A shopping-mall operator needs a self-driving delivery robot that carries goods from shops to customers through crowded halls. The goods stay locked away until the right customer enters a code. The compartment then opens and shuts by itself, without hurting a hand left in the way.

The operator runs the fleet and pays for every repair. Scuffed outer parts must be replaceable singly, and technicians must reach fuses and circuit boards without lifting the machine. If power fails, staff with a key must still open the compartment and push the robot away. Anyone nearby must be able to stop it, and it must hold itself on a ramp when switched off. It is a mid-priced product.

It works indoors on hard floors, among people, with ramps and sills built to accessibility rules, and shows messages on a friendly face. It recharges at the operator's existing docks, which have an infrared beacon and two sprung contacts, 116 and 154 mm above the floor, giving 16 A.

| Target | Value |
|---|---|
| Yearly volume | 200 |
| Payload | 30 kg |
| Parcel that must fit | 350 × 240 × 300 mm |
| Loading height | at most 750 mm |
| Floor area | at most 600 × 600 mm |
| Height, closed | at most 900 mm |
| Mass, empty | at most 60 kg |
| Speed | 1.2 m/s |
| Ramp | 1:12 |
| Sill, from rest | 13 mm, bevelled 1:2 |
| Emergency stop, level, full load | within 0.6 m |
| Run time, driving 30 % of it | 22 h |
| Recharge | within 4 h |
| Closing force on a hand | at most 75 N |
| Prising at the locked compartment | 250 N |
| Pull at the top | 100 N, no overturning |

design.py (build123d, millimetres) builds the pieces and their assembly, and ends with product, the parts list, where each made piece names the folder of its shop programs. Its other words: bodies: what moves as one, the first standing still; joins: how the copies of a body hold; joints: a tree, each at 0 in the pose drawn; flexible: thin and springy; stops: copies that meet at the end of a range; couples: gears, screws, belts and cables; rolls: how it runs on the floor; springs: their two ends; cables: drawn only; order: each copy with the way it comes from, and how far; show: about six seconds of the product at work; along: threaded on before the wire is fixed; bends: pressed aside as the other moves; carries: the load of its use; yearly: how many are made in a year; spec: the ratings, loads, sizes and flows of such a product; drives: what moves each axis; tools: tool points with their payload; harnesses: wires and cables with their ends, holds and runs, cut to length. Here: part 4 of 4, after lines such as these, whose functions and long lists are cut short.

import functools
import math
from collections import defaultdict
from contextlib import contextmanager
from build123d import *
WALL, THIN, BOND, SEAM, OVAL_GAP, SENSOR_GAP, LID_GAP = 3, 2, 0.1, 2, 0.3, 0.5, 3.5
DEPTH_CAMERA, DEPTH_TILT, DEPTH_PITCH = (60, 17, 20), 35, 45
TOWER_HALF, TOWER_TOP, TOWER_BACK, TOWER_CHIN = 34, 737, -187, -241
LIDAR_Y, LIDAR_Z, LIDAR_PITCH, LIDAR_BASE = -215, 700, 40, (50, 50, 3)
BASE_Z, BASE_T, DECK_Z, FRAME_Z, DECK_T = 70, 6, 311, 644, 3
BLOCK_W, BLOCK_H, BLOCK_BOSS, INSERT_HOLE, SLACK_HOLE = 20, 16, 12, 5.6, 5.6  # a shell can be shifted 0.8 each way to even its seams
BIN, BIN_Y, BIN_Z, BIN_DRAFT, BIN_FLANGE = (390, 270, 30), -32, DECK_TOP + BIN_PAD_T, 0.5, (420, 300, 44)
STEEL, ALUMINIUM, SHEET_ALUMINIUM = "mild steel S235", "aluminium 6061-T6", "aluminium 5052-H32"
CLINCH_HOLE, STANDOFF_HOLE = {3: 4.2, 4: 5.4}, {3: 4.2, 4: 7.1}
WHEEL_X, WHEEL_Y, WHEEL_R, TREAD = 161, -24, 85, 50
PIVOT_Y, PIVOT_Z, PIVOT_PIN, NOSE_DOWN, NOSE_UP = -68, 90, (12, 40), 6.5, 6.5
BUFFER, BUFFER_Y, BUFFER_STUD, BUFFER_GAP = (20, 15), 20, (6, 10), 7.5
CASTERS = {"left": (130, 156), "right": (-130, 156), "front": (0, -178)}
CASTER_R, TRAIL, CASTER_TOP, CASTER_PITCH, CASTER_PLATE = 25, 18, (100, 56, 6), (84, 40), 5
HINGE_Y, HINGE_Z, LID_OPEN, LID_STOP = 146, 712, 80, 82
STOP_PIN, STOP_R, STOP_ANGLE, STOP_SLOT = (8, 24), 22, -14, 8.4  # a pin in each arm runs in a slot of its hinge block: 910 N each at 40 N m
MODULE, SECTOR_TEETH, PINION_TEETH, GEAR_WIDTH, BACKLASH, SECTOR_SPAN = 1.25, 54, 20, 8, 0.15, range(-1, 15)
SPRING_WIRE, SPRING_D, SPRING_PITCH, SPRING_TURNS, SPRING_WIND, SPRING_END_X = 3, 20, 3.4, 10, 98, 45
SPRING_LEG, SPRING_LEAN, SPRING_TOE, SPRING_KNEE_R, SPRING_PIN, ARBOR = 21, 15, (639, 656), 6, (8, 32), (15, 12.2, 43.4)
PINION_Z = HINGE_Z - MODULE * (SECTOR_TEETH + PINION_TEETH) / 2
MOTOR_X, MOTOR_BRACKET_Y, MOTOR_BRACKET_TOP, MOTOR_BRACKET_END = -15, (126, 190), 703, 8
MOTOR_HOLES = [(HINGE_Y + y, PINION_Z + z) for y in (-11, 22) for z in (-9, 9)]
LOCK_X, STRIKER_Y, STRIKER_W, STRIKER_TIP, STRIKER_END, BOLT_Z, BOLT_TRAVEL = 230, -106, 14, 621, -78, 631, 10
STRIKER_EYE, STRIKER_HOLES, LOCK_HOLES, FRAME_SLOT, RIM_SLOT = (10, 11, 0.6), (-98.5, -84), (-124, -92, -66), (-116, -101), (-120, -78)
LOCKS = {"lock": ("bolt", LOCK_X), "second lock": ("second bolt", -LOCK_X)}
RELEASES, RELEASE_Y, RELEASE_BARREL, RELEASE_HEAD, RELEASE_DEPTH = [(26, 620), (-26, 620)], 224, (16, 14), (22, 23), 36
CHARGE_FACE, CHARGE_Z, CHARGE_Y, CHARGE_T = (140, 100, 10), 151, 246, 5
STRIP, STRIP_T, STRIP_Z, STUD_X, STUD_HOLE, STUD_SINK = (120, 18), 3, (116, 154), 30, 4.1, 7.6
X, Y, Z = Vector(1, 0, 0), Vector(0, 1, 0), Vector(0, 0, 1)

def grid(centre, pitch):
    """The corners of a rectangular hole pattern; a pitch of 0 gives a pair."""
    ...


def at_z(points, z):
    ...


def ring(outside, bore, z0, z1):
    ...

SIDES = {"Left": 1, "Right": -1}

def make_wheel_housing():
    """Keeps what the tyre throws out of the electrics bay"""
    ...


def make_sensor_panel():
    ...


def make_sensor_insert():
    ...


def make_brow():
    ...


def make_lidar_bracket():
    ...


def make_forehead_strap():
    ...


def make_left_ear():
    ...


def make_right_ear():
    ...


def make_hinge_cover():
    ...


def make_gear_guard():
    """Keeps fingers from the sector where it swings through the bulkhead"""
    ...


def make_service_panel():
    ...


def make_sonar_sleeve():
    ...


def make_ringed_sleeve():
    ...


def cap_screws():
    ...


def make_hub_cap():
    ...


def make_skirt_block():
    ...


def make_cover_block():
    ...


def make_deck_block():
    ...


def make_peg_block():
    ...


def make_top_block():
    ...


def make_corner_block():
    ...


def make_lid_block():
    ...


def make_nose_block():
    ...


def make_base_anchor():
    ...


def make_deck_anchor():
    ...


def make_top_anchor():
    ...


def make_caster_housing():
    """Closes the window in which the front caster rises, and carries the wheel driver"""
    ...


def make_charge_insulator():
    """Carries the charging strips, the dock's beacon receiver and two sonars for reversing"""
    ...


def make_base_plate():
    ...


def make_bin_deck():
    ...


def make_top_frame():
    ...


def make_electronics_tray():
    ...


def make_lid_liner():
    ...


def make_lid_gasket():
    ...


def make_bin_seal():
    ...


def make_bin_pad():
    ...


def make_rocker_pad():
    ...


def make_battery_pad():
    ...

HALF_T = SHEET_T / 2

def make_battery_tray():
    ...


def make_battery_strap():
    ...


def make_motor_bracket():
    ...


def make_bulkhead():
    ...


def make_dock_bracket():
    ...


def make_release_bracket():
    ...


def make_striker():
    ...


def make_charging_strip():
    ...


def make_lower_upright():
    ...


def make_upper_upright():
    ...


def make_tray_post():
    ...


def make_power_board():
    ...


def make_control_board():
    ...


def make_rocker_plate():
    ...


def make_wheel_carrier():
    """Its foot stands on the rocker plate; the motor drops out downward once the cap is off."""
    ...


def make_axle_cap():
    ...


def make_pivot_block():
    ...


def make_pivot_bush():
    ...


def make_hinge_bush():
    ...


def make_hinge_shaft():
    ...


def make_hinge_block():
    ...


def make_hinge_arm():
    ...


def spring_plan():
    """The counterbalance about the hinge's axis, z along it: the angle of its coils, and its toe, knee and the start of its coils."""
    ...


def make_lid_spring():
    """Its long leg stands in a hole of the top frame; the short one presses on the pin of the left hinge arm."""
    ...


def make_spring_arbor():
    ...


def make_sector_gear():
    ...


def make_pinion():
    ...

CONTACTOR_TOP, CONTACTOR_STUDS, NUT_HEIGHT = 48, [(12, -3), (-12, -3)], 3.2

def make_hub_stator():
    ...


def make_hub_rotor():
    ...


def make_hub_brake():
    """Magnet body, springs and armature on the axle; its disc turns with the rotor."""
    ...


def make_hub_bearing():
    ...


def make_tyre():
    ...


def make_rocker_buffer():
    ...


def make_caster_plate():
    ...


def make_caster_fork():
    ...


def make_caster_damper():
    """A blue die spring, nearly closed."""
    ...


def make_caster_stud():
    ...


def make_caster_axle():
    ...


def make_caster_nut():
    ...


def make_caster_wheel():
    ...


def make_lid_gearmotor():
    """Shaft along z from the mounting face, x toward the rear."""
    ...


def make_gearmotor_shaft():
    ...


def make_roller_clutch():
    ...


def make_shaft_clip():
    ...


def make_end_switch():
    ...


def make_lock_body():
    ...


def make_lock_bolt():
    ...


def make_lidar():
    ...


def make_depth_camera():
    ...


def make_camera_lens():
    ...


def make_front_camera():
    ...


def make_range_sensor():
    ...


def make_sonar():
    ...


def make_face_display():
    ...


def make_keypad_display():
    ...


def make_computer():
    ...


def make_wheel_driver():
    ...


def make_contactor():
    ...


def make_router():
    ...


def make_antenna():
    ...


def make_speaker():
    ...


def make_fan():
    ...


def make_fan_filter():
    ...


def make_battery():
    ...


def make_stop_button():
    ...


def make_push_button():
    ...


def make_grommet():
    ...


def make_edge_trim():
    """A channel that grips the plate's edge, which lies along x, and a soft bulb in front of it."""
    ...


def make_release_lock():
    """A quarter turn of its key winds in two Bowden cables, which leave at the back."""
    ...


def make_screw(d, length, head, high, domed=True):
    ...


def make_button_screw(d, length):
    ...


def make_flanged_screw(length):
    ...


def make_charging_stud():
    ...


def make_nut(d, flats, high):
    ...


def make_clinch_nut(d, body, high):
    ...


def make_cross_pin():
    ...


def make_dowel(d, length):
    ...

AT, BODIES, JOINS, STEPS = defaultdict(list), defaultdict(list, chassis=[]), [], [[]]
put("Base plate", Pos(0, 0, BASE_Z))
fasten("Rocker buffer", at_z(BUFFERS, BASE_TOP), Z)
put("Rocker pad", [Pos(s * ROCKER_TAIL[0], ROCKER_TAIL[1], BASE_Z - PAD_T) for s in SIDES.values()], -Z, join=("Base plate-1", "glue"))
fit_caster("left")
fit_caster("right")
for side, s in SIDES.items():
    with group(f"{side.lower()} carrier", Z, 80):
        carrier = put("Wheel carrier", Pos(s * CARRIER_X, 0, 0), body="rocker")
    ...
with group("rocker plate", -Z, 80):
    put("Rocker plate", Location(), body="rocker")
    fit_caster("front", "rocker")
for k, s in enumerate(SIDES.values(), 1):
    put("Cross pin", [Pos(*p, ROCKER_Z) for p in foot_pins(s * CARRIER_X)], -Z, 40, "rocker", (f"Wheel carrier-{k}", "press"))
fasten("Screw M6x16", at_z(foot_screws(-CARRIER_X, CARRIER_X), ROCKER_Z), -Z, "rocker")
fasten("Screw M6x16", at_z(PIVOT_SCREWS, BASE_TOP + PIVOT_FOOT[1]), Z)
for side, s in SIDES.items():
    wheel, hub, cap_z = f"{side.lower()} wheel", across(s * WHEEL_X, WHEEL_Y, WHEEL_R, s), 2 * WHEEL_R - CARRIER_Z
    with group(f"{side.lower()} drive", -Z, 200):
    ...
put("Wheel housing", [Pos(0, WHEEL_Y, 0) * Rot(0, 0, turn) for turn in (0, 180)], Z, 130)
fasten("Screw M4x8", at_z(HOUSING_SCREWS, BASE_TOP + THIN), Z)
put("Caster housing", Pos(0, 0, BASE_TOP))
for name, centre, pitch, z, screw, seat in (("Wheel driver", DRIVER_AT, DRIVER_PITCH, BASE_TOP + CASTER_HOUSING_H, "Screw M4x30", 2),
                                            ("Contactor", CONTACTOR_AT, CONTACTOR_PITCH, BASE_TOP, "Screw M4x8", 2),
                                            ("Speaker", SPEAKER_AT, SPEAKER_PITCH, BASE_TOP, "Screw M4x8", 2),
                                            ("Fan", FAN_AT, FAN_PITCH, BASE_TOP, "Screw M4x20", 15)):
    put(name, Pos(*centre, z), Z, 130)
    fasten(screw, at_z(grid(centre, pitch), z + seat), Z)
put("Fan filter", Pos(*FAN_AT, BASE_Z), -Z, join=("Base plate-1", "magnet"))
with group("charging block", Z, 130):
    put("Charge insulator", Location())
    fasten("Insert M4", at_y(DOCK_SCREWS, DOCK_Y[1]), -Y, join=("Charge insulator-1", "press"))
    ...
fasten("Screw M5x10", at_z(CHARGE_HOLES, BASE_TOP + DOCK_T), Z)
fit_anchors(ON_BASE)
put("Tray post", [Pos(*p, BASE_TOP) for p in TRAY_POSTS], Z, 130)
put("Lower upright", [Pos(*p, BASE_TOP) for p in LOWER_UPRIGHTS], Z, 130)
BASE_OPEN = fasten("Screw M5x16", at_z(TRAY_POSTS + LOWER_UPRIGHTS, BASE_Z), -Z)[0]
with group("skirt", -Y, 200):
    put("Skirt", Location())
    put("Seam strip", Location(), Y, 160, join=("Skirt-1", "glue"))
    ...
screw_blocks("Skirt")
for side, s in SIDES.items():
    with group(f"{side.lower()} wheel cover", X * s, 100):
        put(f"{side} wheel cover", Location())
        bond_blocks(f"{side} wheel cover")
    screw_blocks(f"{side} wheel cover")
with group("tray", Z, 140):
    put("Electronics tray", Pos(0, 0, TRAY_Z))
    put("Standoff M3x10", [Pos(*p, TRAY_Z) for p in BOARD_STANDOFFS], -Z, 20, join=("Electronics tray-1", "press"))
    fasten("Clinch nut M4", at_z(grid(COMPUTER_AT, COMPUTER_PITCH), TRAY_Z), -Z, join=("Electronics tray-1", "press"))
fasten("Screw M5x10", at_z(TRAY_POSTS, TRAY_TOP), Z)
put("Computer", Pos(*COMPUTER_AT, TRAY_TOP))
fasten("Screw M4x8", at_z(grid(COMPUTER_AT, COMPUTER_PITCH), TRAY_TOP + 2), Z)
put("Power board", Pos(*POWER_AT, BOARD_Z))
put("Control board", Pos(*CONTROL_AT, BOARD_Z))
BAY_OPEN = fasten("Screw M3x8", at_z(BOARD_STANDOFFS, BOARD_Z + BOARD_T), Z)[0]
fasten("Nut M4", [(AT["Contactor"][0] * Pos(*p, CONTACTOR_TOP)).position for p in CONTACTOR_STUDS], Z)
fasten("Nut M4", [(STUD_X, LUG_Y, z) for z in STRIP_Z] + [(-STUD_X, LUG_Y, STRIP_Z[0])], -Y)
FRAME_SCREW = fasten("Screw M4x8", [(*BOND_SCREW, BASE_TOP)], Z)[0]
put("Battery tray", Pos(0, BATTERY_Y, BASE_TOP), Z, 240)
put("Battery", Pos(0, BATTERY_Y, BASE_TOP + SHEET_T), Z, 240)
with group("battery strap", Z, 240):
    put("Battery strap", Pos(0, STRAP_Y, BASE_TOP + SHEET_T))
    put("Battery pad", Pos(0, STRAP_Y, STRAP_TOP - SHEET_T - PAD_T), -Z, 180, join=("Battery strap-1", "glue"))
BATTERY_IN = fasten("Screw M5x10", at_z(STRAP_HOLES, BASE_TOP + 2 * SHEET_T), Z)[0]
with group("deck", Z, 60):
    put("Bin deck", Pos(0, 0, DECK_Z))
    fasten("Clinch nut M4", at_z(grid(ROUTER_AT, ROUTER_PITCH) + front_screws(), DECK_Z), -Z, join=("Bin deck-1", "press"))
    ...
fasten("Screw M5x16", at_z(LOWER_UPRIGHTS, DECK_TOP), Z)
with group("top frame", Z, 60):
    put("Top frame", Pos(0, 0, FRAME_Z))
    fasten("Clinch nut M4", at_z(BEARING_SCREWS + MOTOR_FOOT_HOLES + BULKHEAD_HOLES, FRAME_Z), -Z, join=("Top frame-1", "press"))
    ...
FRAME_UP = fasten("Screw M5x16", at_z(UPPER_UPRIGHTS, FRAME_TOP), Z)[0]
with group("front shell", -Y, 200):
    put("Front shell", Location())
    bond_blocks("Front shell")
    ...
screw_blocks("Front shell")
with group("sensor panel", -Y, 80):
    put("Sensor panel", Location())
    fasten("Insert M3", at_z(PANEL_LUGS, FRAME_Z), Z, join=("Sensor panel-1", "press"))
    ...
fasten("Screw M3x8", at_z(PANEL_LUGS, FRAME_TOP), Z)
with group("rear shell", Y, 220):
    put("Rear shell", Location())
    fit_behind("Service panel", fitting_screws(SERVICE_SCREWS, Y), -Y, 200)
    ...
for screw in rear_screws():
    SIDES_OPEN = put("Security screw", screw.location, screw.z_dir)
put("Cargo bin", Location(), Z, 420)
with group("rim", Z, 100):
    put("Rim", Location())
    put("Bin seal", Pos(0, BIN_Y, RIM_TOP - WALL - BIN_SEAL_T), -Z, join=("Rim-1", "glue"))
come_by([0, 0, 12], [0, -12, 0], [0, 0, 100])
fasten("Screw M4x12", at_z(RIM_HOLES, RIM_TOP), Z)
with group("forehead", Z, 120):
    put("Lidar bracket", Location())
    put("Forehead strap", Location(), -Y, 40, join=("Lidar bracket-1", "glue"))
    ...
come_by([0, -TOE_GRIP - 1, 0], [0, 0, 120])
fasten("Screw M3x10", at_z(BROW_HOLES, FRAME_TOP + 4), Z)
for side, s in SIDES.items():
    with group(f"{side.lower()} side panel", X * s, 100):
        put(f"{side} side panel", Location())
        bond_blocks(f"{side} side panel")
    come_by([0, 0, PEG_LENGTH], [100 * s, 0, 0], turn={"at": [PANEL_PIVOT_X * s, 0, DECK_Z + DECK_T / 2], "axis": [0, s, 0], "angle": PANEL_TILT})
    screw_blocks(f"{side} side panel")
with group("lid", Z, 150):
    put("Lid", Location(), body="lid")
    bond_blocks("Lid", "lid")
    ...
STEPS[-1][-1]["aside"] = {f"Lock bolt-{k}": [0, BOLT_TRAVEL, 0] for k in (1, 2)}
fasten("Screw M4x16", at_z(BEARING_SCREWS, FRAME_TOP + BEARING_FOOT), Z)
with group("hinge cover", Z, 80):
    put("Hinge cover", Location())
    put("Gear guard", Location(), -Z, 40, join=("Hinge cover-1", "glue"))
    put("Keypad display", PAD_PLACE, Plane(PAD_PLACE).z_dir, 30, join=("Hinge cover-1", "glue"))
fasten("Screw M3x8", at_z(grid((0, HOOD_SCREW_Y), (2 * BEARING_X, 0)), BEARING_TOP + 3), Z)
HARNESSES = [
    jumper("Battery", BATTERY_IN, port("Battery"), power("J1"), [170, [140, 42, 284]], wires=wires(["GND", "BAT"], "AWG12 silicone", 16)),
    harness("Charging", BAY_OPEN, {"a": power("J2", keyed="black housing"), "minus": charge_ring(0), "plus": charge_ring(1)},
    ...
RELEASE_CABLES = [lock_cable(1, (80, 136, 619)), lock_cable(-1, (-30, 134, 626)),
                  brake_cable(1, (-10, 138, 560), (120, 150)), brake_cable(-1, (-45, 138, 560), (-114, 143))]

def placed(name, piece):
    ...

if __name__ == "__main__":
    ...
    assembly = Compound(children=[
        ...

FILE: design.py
        *placed("Sensor panel", make_sensor_panel()),  # Sensor panel
        *placed("Sensor insert", make_sensor_insert()),  # Sensor insert
        *placed("Brow", make_brow()),  # Brow
        *placed("Lidar bracket", make_lidar_bracket()),  # Lidar bracket
        *placed("Forehead strap", make_forehead_strap()),  # Forehead strap
        *placed("Left ear", make_left_ear()),  # Left ear
        *placed("Right ear", make_right_ear()),  # Right ear
        *placed("Hinge cover", make_hinge_cover()),  # Hinge cover
        *placed("Gear guard", make_gear_guard()),  # Gear guard
        *placed("Service panel", make_service_panel()),  # Service panel
        *placed("Sonar sleeve", make_sonar_sleeve()),  # Sonar sleeve
        *placed("Ringed sleeve", make_ringed_sleeve()),  # Ringed sleeve
        *placed("Hub cap", make_hub_cap()),  # Hub cap
        *placed("Skirt block", make_skirt_block()),  # Skirt block
        *placed("Cover block", make_cover_block()),  # Cover block
        *placed("Deck block", make_deck_block()),  # Deck block
        *placed("Peg block", make_peg_block()),  # Peg block
        *placed("Top block", make_top_block()),  # Top block
        *placed("Corner block", make_corner_block()),  # Corner block
        *placed("Lid block", make_lid_block()),  # Lid block
        *placed("Nose block", make_nose_block()),  # Nose block
        *placed("Base anchor", make_base_anchor()),  # Base anchor
        *placed("Deck anchor", make_deck_anchor()),  # Deck anchor
        *placed("Top anchor", make_top_anchor()),  # Top anchor
        *placed("Wheel housing", make_wheel_housing()),  # Wheel housing
        *placed("Caster housing", make_caster_housing()),  # Caster housing
        *placed("Charge insulator", make_charge_insulator()),  # Charge insulator
        *placed("Base plate", make_base_plate()),  # Base plate
        *placed("Bin deck", make_bin_deck()),  # Bin deck
        *placed("Top frame", make_top_frame()),  # Top frame
        *placed("Electronics tray", make_electronics_tray()),  # Electronics tray
        *placed("Lid liner", make_lid_liner()),  # Lid liner
        *placed("Lid gasket", make_lid_gasket()),  # Lid gasket
        *placed("Bin seal", make_bin_seal()),  # Bin seal
        *placed("Bin pad", make_bin_pad()),  # Bin pad
        *placed("Battery pad", make_battery_pad()),  # Battery pad
        *placed("Battery tray", make_battery_tray()),  # Battery tray
        *placed("Battery strap", make_battery_strap()),  # Battery strap
        *placed("Motor bracket", make_motor_bracket()),  # Motor bracket
        *placed("Dock bracket", make_dock_bracket()),  # Dock bracket
        *placed("Release bracket", make_release_bracket()),  # Release bracket
        *placed("Bulkhead", make_bulkhead()),  # Bulkhead
        *placed("Striker", make_striker()),  # Striker
        *placed("Charging strip", make_charging_strip()),  # Charging strip
        *placed("Lower upright", make_lower_upright()),  # Lower upright
        *placed("Upper upright", make_upper_upright()),  # Upper upright
        *placed("Tray post", make_tray_post()),  # Tray post
        *placed("Power board", make_power_board()),  # Power board
        *placed("Control board", make_control_board()),  # Control board
        *placed("Wheel carrier", make_wheel_carrier()),  # Wheel carrier
        *placed("Axle cap", make_axle_cap()),  # Axle cap
        *placed("Rocker plate", make_rocker_plate()),  # Rocker plate
        *placed("Rocker pad", make_rocker_pad()),  # Rocker pad
        *placed("Pivot block", make_pivot_block()),  # Pivot block
        *placed("Pivot bush", make_pivot_bush()),  # Pivot bush
        *placed("Hinge bush", make_hinge_bush()),  # Hinge bush
        *placed("Hinge shaft", make_hinge_shaft()),  # Hinge shaft
        *placed("Hinge block", make_hinge_block()),  # Hinge block
        *placed("Hinge arm", make_hinge_arm()),  # Hinge arm
        *placed("Sector gear", make_sector_gear()),  # Sector gear
        *placed("Pinion", make_pinion()),  # Pinion
        *placed("Lid spring", make_lid_spring()),  # Lid spring
        *placed("Spring arbor", make_spring_arbor()),  # Spring arbor
        *placed("Hub stator", make_hub_stator()),  # Hub stator
        *placed("Hub rotor", make_hub_rotor()),  # Hub rotor
        *placed("Hub brake", make_hub_brake()),  # Hub brake
        *placed("Hub bearing", make_hub_bearing()),  # Hub bearing
        *placed("Tyre", make_tyre()),  # Tyre
        *placed("Rocker buffer", make_rocker_buffer()),  # Rocker buffer
        *placed("Caster plate", make_caster_plate()),  # Caster plate
        *placed("Caster fork", make_caster_fork()),  # Caster fork
        *placed("Caster axle", make_caster_axle()),  # Caster axle
        *placed("Caster damper", make_caster_damper()),  # Caster damper
        *placed("Caster stud", make_caster_stud()),  # Caster stud
        *placed("Caster nut", make_caster_nut()),  # Caster nut
        *placed("Caster wheel", make_caster_wheel()),  # Caster wheel
        *placed("Lid gearmotor", make_lid_gearmotor()),  # Lid gearmotor
        *placed("Gearmotor shaft", make_gearmotor_shaft()),  # Gearmotor shaft
        *placed("Roller clutch", make_roller_clutch()),  # Roller clutch
        *placed("End switch", make_end_switch()),  # End switch
        *placed("Lock body", make_lock_body()),  # Lock body
        *placed("Lock bolt", make_lock_bolt()),  # Lock bolt
        *placed("Lidar", make_lidar()),  # Lidar
        *placed("Depth camera", make_depth_camera()),  # Depth camera
        *placed("Camera lens", make_camera_lens()),  # Camera lens
        *placed("Front camera", make_front_camera()),  # Front camera
        *placed("Range sensor", make_range_sensor()),  # Range sensor
        *placed("Dock receiver", make_range_sensor()),  # Dock receiver
        *placed("Sensor ring", make_nut(12, 17, 4)),  # Sensor ring
        *placed("Sonar", make_sonar()),  # Sonar
        *placed("Face display", make_face_display()),  # Face display
        *placed("Keypad display", make_keypad_display()),  # Keypad display
        *placed("Computer", make_computer()),  # Computer
        *placed("Wheel driver", make_wheel_driver()),  # Wheel driver
        *placed("Contactor", make_contactor()),  # Contactor
        *placed("Router", make_router()),  # Router
        *placed("Antenna", make_antenna()),  # Antenna
        *placed("Speaker", make_speaker()),  # Speaker
        *placed("Fan", make_fan()),  # Fan
        *placed("Fan filter", make_fan_filter()),  # Fan filter
        *placed("Battery", make_battery()),  # Battery
        *placed("Stop button", make_stop_button()),  # Stop button
        *placed("Stop button nut", make_nut(22, 27, 5)),  # Stop button nut
        *placed("Power switch", make_push_button()),  # Power switch
        *placed("Release button", make_push_button()),  # Release button
        *placed("Button nut", make_nut(19, 22, 3)),  # Button nut
        *placed("Release lock", make_release_lock()),  # Release lock
        *placed("Release nut", make_nut(RELEASE_BARREL[0], 19, 4)),  # Release nut
        *placed("Edge trim", make_edge_trim()),  # Edge trim
        *placed("Grommet", make_grommet()),  # Grommet
        *placed("Cap screw M6x30", make_screw(6, 30, 10, 6, domed=False)),  # Cap screw M6x30
        *placed("Tapping screw", make_screw(2.9, 9.5, 5.5, 2.4)),  # Tapping screw
        *placed("Pivot pin", make_dowel(*PIVOT_PIN)),  # Pivot pin
        *placed("Stop pin", make_dowel(*STOP_PIN)),  # Stop pin
        *placed("Long stop pin", make_dowel(*SPRING_PIN)),  # Long stop pin
        *placed("Shaft clip", make_shaft_clip()),  # Shaft clip
        *placed("Cross pin", make_cross_pin()),  # Cross pin
        *placed("Stud M4x16", make_charging_stud()),  # Stud M4x16
        *placed("Nut M4", make_nut(4, 7, NUT_HEIGHT)),  # Nut M4
        *placed("Thin nut M5", make_nut(5, 8, 2.5)),  # Thin nut M5
        *placed("Clinch nut M3", make_clinch_nut(3, 6.3, 1.5)),  # Clinch nut M3
        *placed("Clinch nut M4", make_clinch_nut(4, 7.9, 2)),  # Clinch nut M4
        *placed("Insert M3", ring(4, 3, -5, 0)),  # Insert M3
        *placed("Insert M4", ring(INSERT_HOLE, 4, -8, 0)),  # Insert M4
        *placed("Standoff M3x10", ring(STANDOFF_HOLE[3], 3, 0, 10)),  # Standoff M3x10

        *placed("Standoff M4x15", ring(STANDOFF_HOLE[4], 4, 0, 15)),  # Standoff M4x15
        *placed("Screw M3x6", make_button_screw(3, 6)),  # Screw M3x6
        *placed("Screw M3x8", make_button_screw(3, 8)),  # Screw M3x8
        *placed("Screw M3x10", make_button_screw(3, 10)),  # Screw M3x10
        *placed("Screw M4x8", make_button_screw(4, 8)),  # Screw M4x8
        *placed("Screw M4x10", make_button_screw(4, 10)),  # Screw M4x10
        *placed("Screw M4x12", make_button_screw(4, 12)),  # Screw M4x12
        *placed("Screw M4x16", make_button_screw(4, 16)),  # Screw M4x16
        *placed("Screw M4x20", make_button_screw(4, 20)),  # Screw M4x20
        *placed("Screw M4x30", make_button_screw(4, 30)),  # Screw M4x30
        *placed("Screw M5x10", make_button_screw(5, 10)),  # Screw M5x10
        *placed("Screw M5x16", make_button_screw(5, 16)),  # Screw M5x16
        *placed("Screw M6x16", make_button_screw(6, 16)),  # Screw M6x16
        *placed("Flanged screw M4x10", make_flanged_screw(10)),  # Flanged screw M4x10
        *placed("Flanged screw M4x20", make_flanged_screw(20)),  # Flanged screw M4x20
        *placed("Flanged screw M4x25", make_flanged_screw(25)),  # Flanged screw M4x25
        *placed("Security screw", make_flanged_screw(10)),  # Security screw
    ])


# ================================================================ product
def made(folder, material, finish):
    return {"folder": folder, "material": material, "finish": finish}


def unit(name, finish, grams, *threads, **more):
    return {"bought": name, "finish": finish, "grams": grams, **({"threads": list(threads)} if threads else {}), **more}


def thread(d, pitch, start, way, length, male=False):
    return {"male": male, "d": d, "pitch": pitch, "from": list(start), "to": list(Vector(start) + way * length)}


def hinge(name, on, moves, at, axis, **more):
    return {"name": name, "type": "hinge", "on": on, "moves": moves, "at": list(at), "axis": list(axis), **more}


WHITE, WHITE_PAINT, BLACK_PAINT = "#f4f5f6 plastic", "#f4f5f6 paint", "#26272a paint"
HUB_MOTOR = "hub servo motor 6.5 inch, 24 V 150 W, with Hall sensors, 1024-line encoder and spring-applied brake 5 N m, 8 W, with hand release"
CASTER = "sprung twin-wheel swivel castor 50 mm, 80 kg"
GEARMOTOR = "self-locking worm gear motor 24 V 10 W, 14 rpm, 2.5 N m, with slip clutch 3.1 N m and hardened shaft 10 h6"
LOCK = "solenoid lock 24 V 8 W, spring return, with reed contacts for bolt and striker in series and a cable release"
STEREO = "stereo depth camera module, USB 5 V 2 W"
SPRING_TIPS = [(AT["Lid spring"][0] * Pos(tip)).position for tip in
               (spring_plan()[1], Vector(SPRING_D / 2, SPRING_LEG, SPRING_END_X).rotate(Axis.Z, SPRING_LEAN + spring_plan()[0]))]
DRIVE_SIDES = [(side.lower(), s, k) for k, (side, s) in enumerate(SIDES.items())]

product = {
    "name": "Mall service and delivery robot",
    "yearly": 200,
    "pieces": {
        "Front shell": made("front_shell", "ABS", WHITE),
        "Rear shell": made("rear_shell", "ABS", WHITE),
        "Skirt": made("skirt", "ABS", WHITE),
        "Left side panel": made("left_side_panel", "ABS", WHITE),
        "Right side panel": made("right_side_panel", "ABS", WHITE),
        "Left wheel cover": made("left_wheel_cover", "ABS", WHITE),
        "Right wheel cover": made("right_wheel_cover", "ABS", WHITE),
        "Lid": made("lid", "ABS", WHITE),
        "Front rib": made("front_rib", "ABS", WHITE),
        "Middle rib": made("middle_rib", "ABS", WHITE),
        "Rear rib": made("rear_rib", "ABS", WHITE),
        "Seam strip": made("seam_strip", "ABS", "#26272a plastic"),
        "Rim": made("rim", "ABS", "#26272a plastic"),
        "Cargo bin": made("cargo_bin", "HDPE", "light grey plastic"),
        "Face window": made("face_window", "PC", "clear"),
        "Face oval": made("face_oval", "PA12", BLACK_PAINT),
        "Sensor panel": made("sensor_panel", "PA12", BLACK_PAINT),
        "Sensor insert": made("sensor_insert", "PA12", BLACK_PAINT),
        "Brow": made("brow", "PA12", BLACK_PAINT),
        "Lidar bracket": made("lidar_bracket", "PA12", BLACK_PAINT),
        "Forehead strap": made("forehead_strap", "PA12", WHITE_PAINT),
        "Left ear": made("left_ear", "PA12", BLACK_PAINT),
        "Right ear": made("right_ear", "PA12", BLACK_PAINT),
        "Hinge cover": made("hinge_cover", "PA12", WHITE_PAINT),
        "Gear guard": made("gear_guard", "PA12", "black plastic"),
        "Service panel": made("service_panel", "PA12", WHITE_PAINT),
        "Sonar sleeve": made("sonar_sleeve", "PA12", WHITE_PAINT),
        "Ringed sleeve": made("ringed_sleeve", "PA12", WHITE_PAINT),
        "Hub cap": made("hub_cap", "PA12", WHITE),
        "Skirt block": made("skirt_block", "PA12", WHITE),
        "Cover block": made("cover_block", "PA12", WHITE),
        "Deck block": made("deck_block", "PA12", WHITE),
        "Peg block": made("peg_block", "PA12", WHITE),
        "Top block": made("top_block", "PA12", WHITE),
        "Corner block": made("corner_block", "PA12", WHITE),
        "Lid block": made("lid_block", "PA12", WHITE),
        "Nose block": made("nose_block", "PA12", WHITE),
        "Base anchor": made("base_anchor", "PA12", "black plastic"),
        "Deck anchor": made("deck_anchor", "PA12", "black plastic"),
        "Top anchor": made("top_anchor", "PA12", "black plastic"),
        "Wheel housing": made("wheel_housing", "ABS", "black plastic"),
        "Caster housing": made("caster_housing", "PA12", "black plastic"),
        "Charge insulator": made("charge_insulator", "PA12", "black plastic"),
        "Base plate": made("base_plate", STEEL, BLACK_PAINT),
        "Bin deck": made("bin_deck", STEEL, "zinc steel"),
        "Top frame": made("top_frame", ALUMINIUM, "aluminium"),
        "Electronics tray": made("electronics_tray", STEEL, "zinc steel"),
        "Lid liner": made("lid_liner", SHEET_ALUMINIUM, WHITE_PAINT),
        "Lid gasket": made("lid_gasket", "foam", "black rubber"),
        "Bin seal": made("bin_seal", "foam", "black rubber"),
        "Bin pad": made("bin_pad", "rubber EPDM", "black rubber"),
        "Battery pad": made("battery_pad", "foam", "black rubber"),
        "Battery tray": made("battery_tray", STEEL, "zinc steel"),
        "Battery strap": made("battery_strap", STEEL, "zinc steel"),
        "Motor bracket": made("motor_bracket", STEEL, "zinc steel"),
        "Dock bracket": made("dock_bracket", STEEL, "zinc steel"),
        "Release bracket": made("release_bracket", STEEL, "zinc steel"),
        "Bulkhead": made("bulkhead", SHEET_ALUMINIUM, BLACK_PAINT),
        "Striker": made("striker", STEEL, "zinc steel"),
        "Charging strip": made("charging_strip", "copper", "nickel"),
        "Lower upright": made("lower_upright", "aluminium 6063-T6", "aluminium"),
        "Upper upright": made("upper_upright", "aluminium 6063-T6", "aluminium"),
        "Tray post": made("tray_post", "aluminium 6063-T6", "aluminium"),
        "Power board": made("power_board", "FR4", "green plastic"),
        "Control board": made("control_board", "FR4", "green plastic"),
        "Wheel carrier": made("wheel_carrier", ALUMINIUM, "aluminium"),
        "Axle cap": made("axle_cap", ALUMINIUM, "aluminium"),
        "Rocker plate": made("rocker_plate", STEEL, BLACK_PAINT),
        "Rocker pad": made("rocker_pad", "rubber NR", "black rubber"),
        "Pivot block": made("pivot_block", ALUMINIUM, "aluminium"),
        "Pivot bush": made("pivot_bush", "acetal (POM)", WHITE),
        "Hinge bush": made("hinge_bush", "acetal (POM)", WHITE),
        "Hinge shaft": made("hinge_shaft", "steel C45", "blackened steel"),
        "Hinge block": made("hinge_block", ALUMINIUM, "aluminium"),
        "Hinge arm": made("hinge_arm", ALUMINIUM, "aluminium"),
        "Sector gear": made("sector_gear", "steel C45", "blackened steel"),
        "Pinion": made("pinion", "steel C45", "blackened steel"),
        "Lid spring": made("lid_spring", "spring steel", "steel"),
        "Spring arbor": made("spring_arbor", "acetal (POM)", WHITE),
        "Hub stator": unit(HUB_MOTOR, "steel", 1750),
        "Hub rotor": unit(HUB_MOTOR, "aluminium", 1300, *[thread(4, 0.7, p, -Z, 6.5) for p in at_z(cap_screws(), 22)]),
        "Hub brake": unit(HUB_MOTOR, "blackened steel", 600),
        "Hub bearing": unit(HUB_MOTOR, "steel", 40),
        "Tyre": unit(HUB_MOTOR, "black rubber", 550, material="rubber"),
        "Rocker buffer": unit("cylindrical rubber buffer 20 x 15, NR 55 Shore A, stud M6x10, 3.75 mm travel", "black rubber", 11,
                              thread(6, 1, (0, 0, 0), -Z, BUFFER_STUD[1], True), material="rubber NR"),
        "Caster plate": unit(CASTER, "blackened steel", 230),
        "Caster fork": unit(CASTER, "black paint", 250),
        "Caster axle": unit(CASTER, "zinc steel", 20),
        "Caster damper": unit(CASTER, "#24407a paint", 14),
        "Caster stud": unit(CASTER, "zinc steel", 1),
        "Caster nut": unit(CASTER, "zinc steel", 4),
        "Caster wheel": unit(CASTER, "#8a2418 plastic", 60),
        "Lid gearmotor": unit(GEARMOTOR, "zinc steel", 290, *[thread(3, 0.5, (y - HINGE_Y, z - PINION_Z, 0), -Z, 8) for y, z in MOTOR_HOLES]),
        "Gearmotor shaft": unit(GEARMOTOR, "steel", 33),
        "Roller clutch": unit("drawn-cup roller clutch HFL1022, 10 x 14 x 22, 5.3 N m", "steel", 8),
        "End switch": unit("inductive proximity sensor M5, 24 V, NPN, range 1.5 mm", "stainless steel", 4, thread(5, 0.5, (0, 0, 10), -Z, 22, True)),
        "Lock body": unit(LOCK, "zinc steel", 140, *[thread(4, 0.7, (0, y - STRIKER_Y, 13), -Z, 7) for y in LOCK_HOLES]),
        "Lock bolt": unit(LOCK, "steel", 12),
        "Lidar": unit("2D scanning lidar 50 x 50 x 70, 12 V 4 W, Ethernet", "#0c0c0e plastic", 130,
                      *[thread(3, 0.5, p, Z, 7) for p in at_z(grid((0, 0), (LIDAR_PITCH, 0)), 0)]),
        "Depth camera": unit(STEREO, "aluminium", 45,
                             *[thread(3, 0.5, p, Z, 7) for p in at_z(grid((0, 0), (DEPTH_PITCH, 0)), -DEPTH_CAMERA[2])]),
        "Camera lens": unit(STEREO, "black plastic", 0.2),
        "Front camera": unit("camera module with microphones, USB 5 V 1 W", "grey plastic", 6),
        "Range sensor": unit("infrared range sensor, RS485, 5 V", "#0c0c0e plastic", 8, thread(12, 1, (0, 0, 0), -Z, 11, True)),
        "Dock receiver": unit("infrared dock beacon receiver, RS485, 5 V", "#0c0c0e plastic", 8, thread(12, 1, (0, 0, 0), -Z, 11, True)),
        "Sensor ring": unit("sensor nut M12x1", "black plastic", 1, thread(12, 1, (0, 0, 0), Z, 4)),
        "Sonar": unit("ultrasonic sensor 40 kHz, RS485, 5 V", WHITE, 10),
        "Face display": unit("10.1 inch display 1280 x 800, USB-C 5 V 6 W", "#35332f plastic", 620),
        "Keypad display": unit("4.3 inch touch display, USB 5 V 1 W", "#27306b plastic", 75),
        "Computer": unit("fanless computer 12 V 25 W", "dark grey paint", 1200),
        "Wheel driver": unit("two-channel hub servo driver 24 V, 2 x 15 A, 30 A peak, CAN, 24 V torque-enable input", "black paint", 450),
        "Contactor": unit("DC contactor 50 A, coil 24 V 2 W", "black plastic", 180,
                          *[thread(4, 0.7, p, Z, 9, True) for p in at_z(CONTACTOR_STUDS, CONTACTOR_TOP)]),
        "Router": unit("5G and Wi-Fi router 12 V 5 W", "dark grey paint", 330),
        "Antenna": unit("5G and Wi-Fi router 12 V 5 W", "black plastic", 18),
        "Speaker": unit("loudspeaker 50 mm, 4 ohm 3 W", "black plastic", 70),
        "Fan": unit("fan 60 x 15, 12 V 1 W", "black plastic", 35),
        "Fan filter": unit("mesh dust filter 60 x 60 in a flexible magnet frame", "black plastic", 5),
        "Battery": unit("lithium-ion battery pack 25.9 V 60 Ah (7S12P, 21700 cells) with BMS protection, fuse and thermistor", "#2b5fb0 plastic", 9000),
        "Stop button": unit("emergency stop button 22 mm, latching, 2 NC, 24 V 3 A", "red plastic", 45, thread(22, 1, (0, 0, 0), -Z, 36, True)),
        "Stop button nut": unit("panel nut M22x1", "black plastic", 2, thread(22, 1, (0, 0, 0), Z, 5)),
        "Power switch": unit("latching push switch 19 mm, 24 V 10 A", "stainless steel", 22, thread(19, 1, (0, 0, 0), -Z, 30, True)),
        "Release button": unit("momentary push button 19 mm, 24 V 2 A", "stainless steel", 22, thread(19, 1, (0, 0, 0), -Z, 30, True)),
        "Button nut": unit("panel nut M19x1", "stainless steel", 3, thread(19, 1, (0, 0, 0), Z, 3)),
        "Release lock": unit("key cylinder with cable drum and two Bowden cables, 12 mm pull, key captive while turned", "chrome", 105,
                             thread(RELEASE_BARREL[0], 1, (0, 0, 0), -Z, 14, True)),
        "Release nut": unit("panel nut M16x1", "zinc steel", 3, thread(RELEASE_BARREL[0], 1, (0, 0, 0), Z, 4)),
        "Edge trim": unit("clip-on edge trim for 3 mm sheet, steel-cored, with a soft EPDM bulb, cut to 50", "black rubber", 3, material="rubber EPDM"),
        "Grommet": unit("open rubber grommet for a 36 mm hole", "black rubber", 4, material="rubber"),
        "Cap screw M6x30": {"bought": "ISO4762 M6x30"},
        "Tapping screw": {"bought": "TAPPING 2.9x9.5"},
        "Pivot pin": {"bought": "ISO2338 12x40", "finish": "stainless steel"},
        "Stop pin": {"bought": "ISO2338 8x24"},
        "Long stop pin": {"bought": "ISO2338 8x32"},
        "Shaft clip": {"bought": "DIN6799 8", "flexible": True},
        "Cross pin": unit("slotted spring pin ISO 8752, 4 x 22", "blackened steel", 1.3),
        "Stud M4x16": unit("countersunk contact stud M4x16, nickel-plated brass", "nickel", 2, thread(4, 0.7, (0, 0, 3), Z, 13, True),
                           material="brass C260"),
        "Nut M4": {"bought": "ISO4032 M4", "finish": "brass", "material": "brass C360"},
        "Thin nut M5": {"bought": "ISO4035 M5x0.5"},
        "Clinch nut M3": {"bought": "CLINCH M3"},
        "Clinch nut M4": {"bought": "CLINCH M4"},
        "Insert M3": {"bought": "INSERT M3x5"},
        "Insert M4": unit("brass heat-set insert M4 x 8, for a 5.6 hole", "brass", 1, thread(4, 0.7, (0, 0, 0), -Z, 8), material="brass C360"),
        "Standoff M3x10": {"bought": "STANDOFF M3x10"},
        "Standoff M4x15": {"bought": "STANDOFF M4x15"},
        "Security screw": unit("flanged button head screw M4x10, pin-hex security drive", "stainless steel", 1.5, thread(4, 0.7, (0, 0, 0), -Z, 10, True)),
        **{f"Flanged screw M4x{n}": unit(f"flanged button head screw M4x{n}", "blackened steel", grams, thread(4, 0.7, (0, 0, 0), -Z, n, True))
           for n, grams in ((10, 1.5), (20, 2.3), (25, 2.7))},
        **{name: {"bought": name.replace("Screw", "ISO7380")} for name in AT if name.startswith("Screw")},
    },
    "bodies": dict(BODIES),
    "joins": JOINS,
    "joints": [
        hinge("rocker", "chassis", "rocker", (0, PIVOT_Y, PIVOT_Z), -X, range=[-NOSE_DOWN, NOSE_UP], holds_by="load"),
        *[hinge(f"{side} wheel", "rocker", f"{side} wheel", (s * WHEEL_X, WHEEL_Y, WHEEL_R), X) for side, s, _ in DRIVE_SIDES],
        *[hinge(f"{name} caster swivel", "rocker" if name == "front" else "chassis", f"{name} caster fork", (x, y, BASE_Z - 12), Z)
          for name, (x, y) in CASTERS.items()],
        *[hinge(f"{name} caster roll", f"{name} caster fork", f"{name} caster wheels", (x, y + TRAIL, CASTER_R), X)
          for name, (x, y) in CASTERS.items()],
        *[{"name": name, "type": "slide", "on": "chassis", "moves": bolt, "at": [x, STRIKER_Y + 12, BOLT_Z], "axis": [0, 1, 0],
           "range": [0, BOLT_TRAVEL]} for name, (bolt, x) in LOCKS.items()],
        hinge("lid", "chassis", "lid", (0, HINGE_Y, HINGE_Z), -X, range=[0, LID_STOP], after=dict.fromkeys(LOCKS, BOLT_TRAVEL)),
        hinge("lid pinion", "chassis", "pinion", (MOTOR_X, HINGE_Y, PINION_Z), -X),
    ],
    "stops": [{"joint": "rocker", "at": NOSE_UP, "between": ["Wheel carrier-1", "Rocker buffer-1"]},
              {"joint": "rocker", "at": -NOSE_DOWN, "between": ["Rocker plate-1", "Rocker pad-1"]},
              {"joint": "lid", "at": LID_STOP, "between": ["Long stop pin-1", "Hinge block-1"]}],
    "springs": [{"copy": "Lid spring-1", "from": ["chassis", list(SPRING_TIPS[0])], "to": ["lid", list(SPRING_TIPS[1])]}],
    "bends": [[f"Rocker buffer-{k}", f"Wheel carrier-{k}"] for k in (1, 2)],
    "couples": [{"follows": "lid pinion", "drive": "lid", "ratio": -SECTOR_TEETH / PINION_TEETH, "between": ["Pinion-1", "Sector gear-1"]}],
    "drives": [
        *[{"joint": f"{side} wheel", "by": [f"Hub stator-{k + 1}", f"Hub rotor-{k + 1}"], "rated": 5, "peak": 12, "speed": 810, "brake": True}
          for side, _, k in DRIVE_SIDES],  # 1.2 m/s
        # The lid has no brake of its own: the worm locks itself
        {"joint": "lid", "by": ["Lid gearmotor-1", "Gearmotor shaft-1"], "rated": 6, "peak": 8, "speed": 31, "brake": True},
        *[{"joint": name, "by": [f"Lock body-{k}", f"Lock bolt-{k}"], "rated": 5, "peak": 10, "speed": 100} for k, name in enumerate(LOCKS, 1)],
    ],
    "tools": [{"on": "Cargo bin-1", "at": [0, BIN_Y, BIN_Z + WALL], "payload_kg": 30}],
    "carries": [{"on": ["Cargo bin-1"], "newtons": 300}],
    "rolls": {"along": [0, -1, 0],
              "wheels": [*[[f"{side} wheel", f"Tyre-{k + 1}"] for side, _, k in DRIVE_SIDES],
                         *[[f"{name} caster roll", f"Caster wheel-{2 * k + 1}", f"Caster wheel-{2 * k + 2}"] for k, name in enumerate(CASTERS)]]},
    # Supply rails
    #   BUS       battery, 21 to 29.4 V, fuse 20 A; charged with 16 A through an ideal diode, which keeps the strips dead, and 20 A (Battery, Charging)
    #   DRIVE     BUS through a 15 A fuse to the contactor; K1 first charges the driver through 10 ohm (Contactor)
    #   MOTORS    from the contactor to the wheel driver; a chopper holds it under 33 V, and U1 reads it to find a welded contact (Drive supply)
    #   SWITCHED  BUS through a 7.5 A fuse and the power switch: the three converters, 5.2 A at the very most (Buttons)
    #   +24V      power board U9, regulated, 2.5 A, fuse 3 A: locks, control board and COIL (Lock, Second lock, Board link)
    #   COIL      +24V through the stop button, 1.3 A: contactor coil, K1, brakes, lid motor (Contactor coil, Brakes, Board link)
    #   +12V_PC   power board U2, fuse 5 A: computer (Computer supply), whose USB feeds displays and cameras with 5 V; 3.3 A in all
    #   +12V      power board U3, fuse 2 A: lidar, router, fan, gate drivers (Lidar, Router supply, Fan)
    #   +5V, +3V3  control board U2 and U3, 1 A: sonars, range sensors, dock receiver, logic
    # Hub motors with Hall sensors and encoders: wheel driver, 2 x 15 A (Left motor, Right motor), commanded over CAN.
    # Its ramps are set to 1.5 m/s2 on the level and less on a slope, which keeps all three casters on the floor.
    # Brakes: power board Q1, which holds them lifted at half voltage. Their springs apply them on a stop, a watchdog trip, switching off or
    # a blown fuse: they stop the loaded robot from 1.2 m/s in 0.5 m plus closing time and hold it on 8 degrees. To push the robot, the release button
    # lifts them while it is held; without power a key does.
    # Lid motor: control board U7, 0.53 A, read by U8; its end switches: U1 (Lid drive).
    # Lock solenoids: power board Q3; U1 reads LOCKED only with both strikers home and both bolts out (Lock, Second lock).
    # Sonars, range sensors, dock receiver: control board U5 (Sonars, Rear sensors, Sensor head). Cameras, lidar, displays, speaker, router: computer.
    # Stop button: one contact breaks COIL, the other the wheel driver's ENABLE, which U1 reads, as it does the release button (Buttons, CAN).
    # The frame is tied to the minus strip by a wire that bears the dock's full current (Frame bond).
    "harnesses": HARNESSES,
    "cables": RELEASE_CABLES,
    "order": STEPS[0],
    "show": [{"move": {"roll": 600}, "seconds": 1.5},
             {"move": dict.fromkeys(LOCKS, BOLT_TRAVEL), "seconds": 0.2},
             {"move": {"lid": LID_OPEN}, "seconds": 2.6},
             {"move": {"lid": 0}, "seconds": 2.6},
             {"move": dict.fromkeys(LOCKS, 0), "seconds": 0.2},
             {"move": {"roll": 200, **{f"{name} caster swivel": 180 for name in CASTERS}}, "seconds": 1.2}],
    # The height is over the ears' tips. The watts are the mean of a day's work, 53 standing and 86 for the 30 % of it that the robot drives;
    # the hours are those on 90 % of the pack.
    "spec": {"size": [540, None, 781], "grams": 52000, "volts": 25.9, "watts": 63, "run_hours": 22,
             # A hand pulls the robot by its lidar; a hand prises at the locked lid; the drives push it into the dock at their peak.
             "loads": [{"on": "Lidar bracket-1", "newtons": 100, "way": [0, -1, 0], "at": [0, TOWER_BACK, TOWER_TOP - 10]},
                       {"on": "Striker-1", "newtons": 250, "way": [0, 0, -1], "at": [LOCK_X, STRIKER_Y + HALF_T, STRIKER_TIP + 4]},
                       *[{"on": f"Charging strip-{k}", "newtons": 141, "way": [0, -1, 0], "at": [0, CHARGE_Y + 1, z]}
                         for k, z in enumerate(STRIP_Z, 1)]]},
}
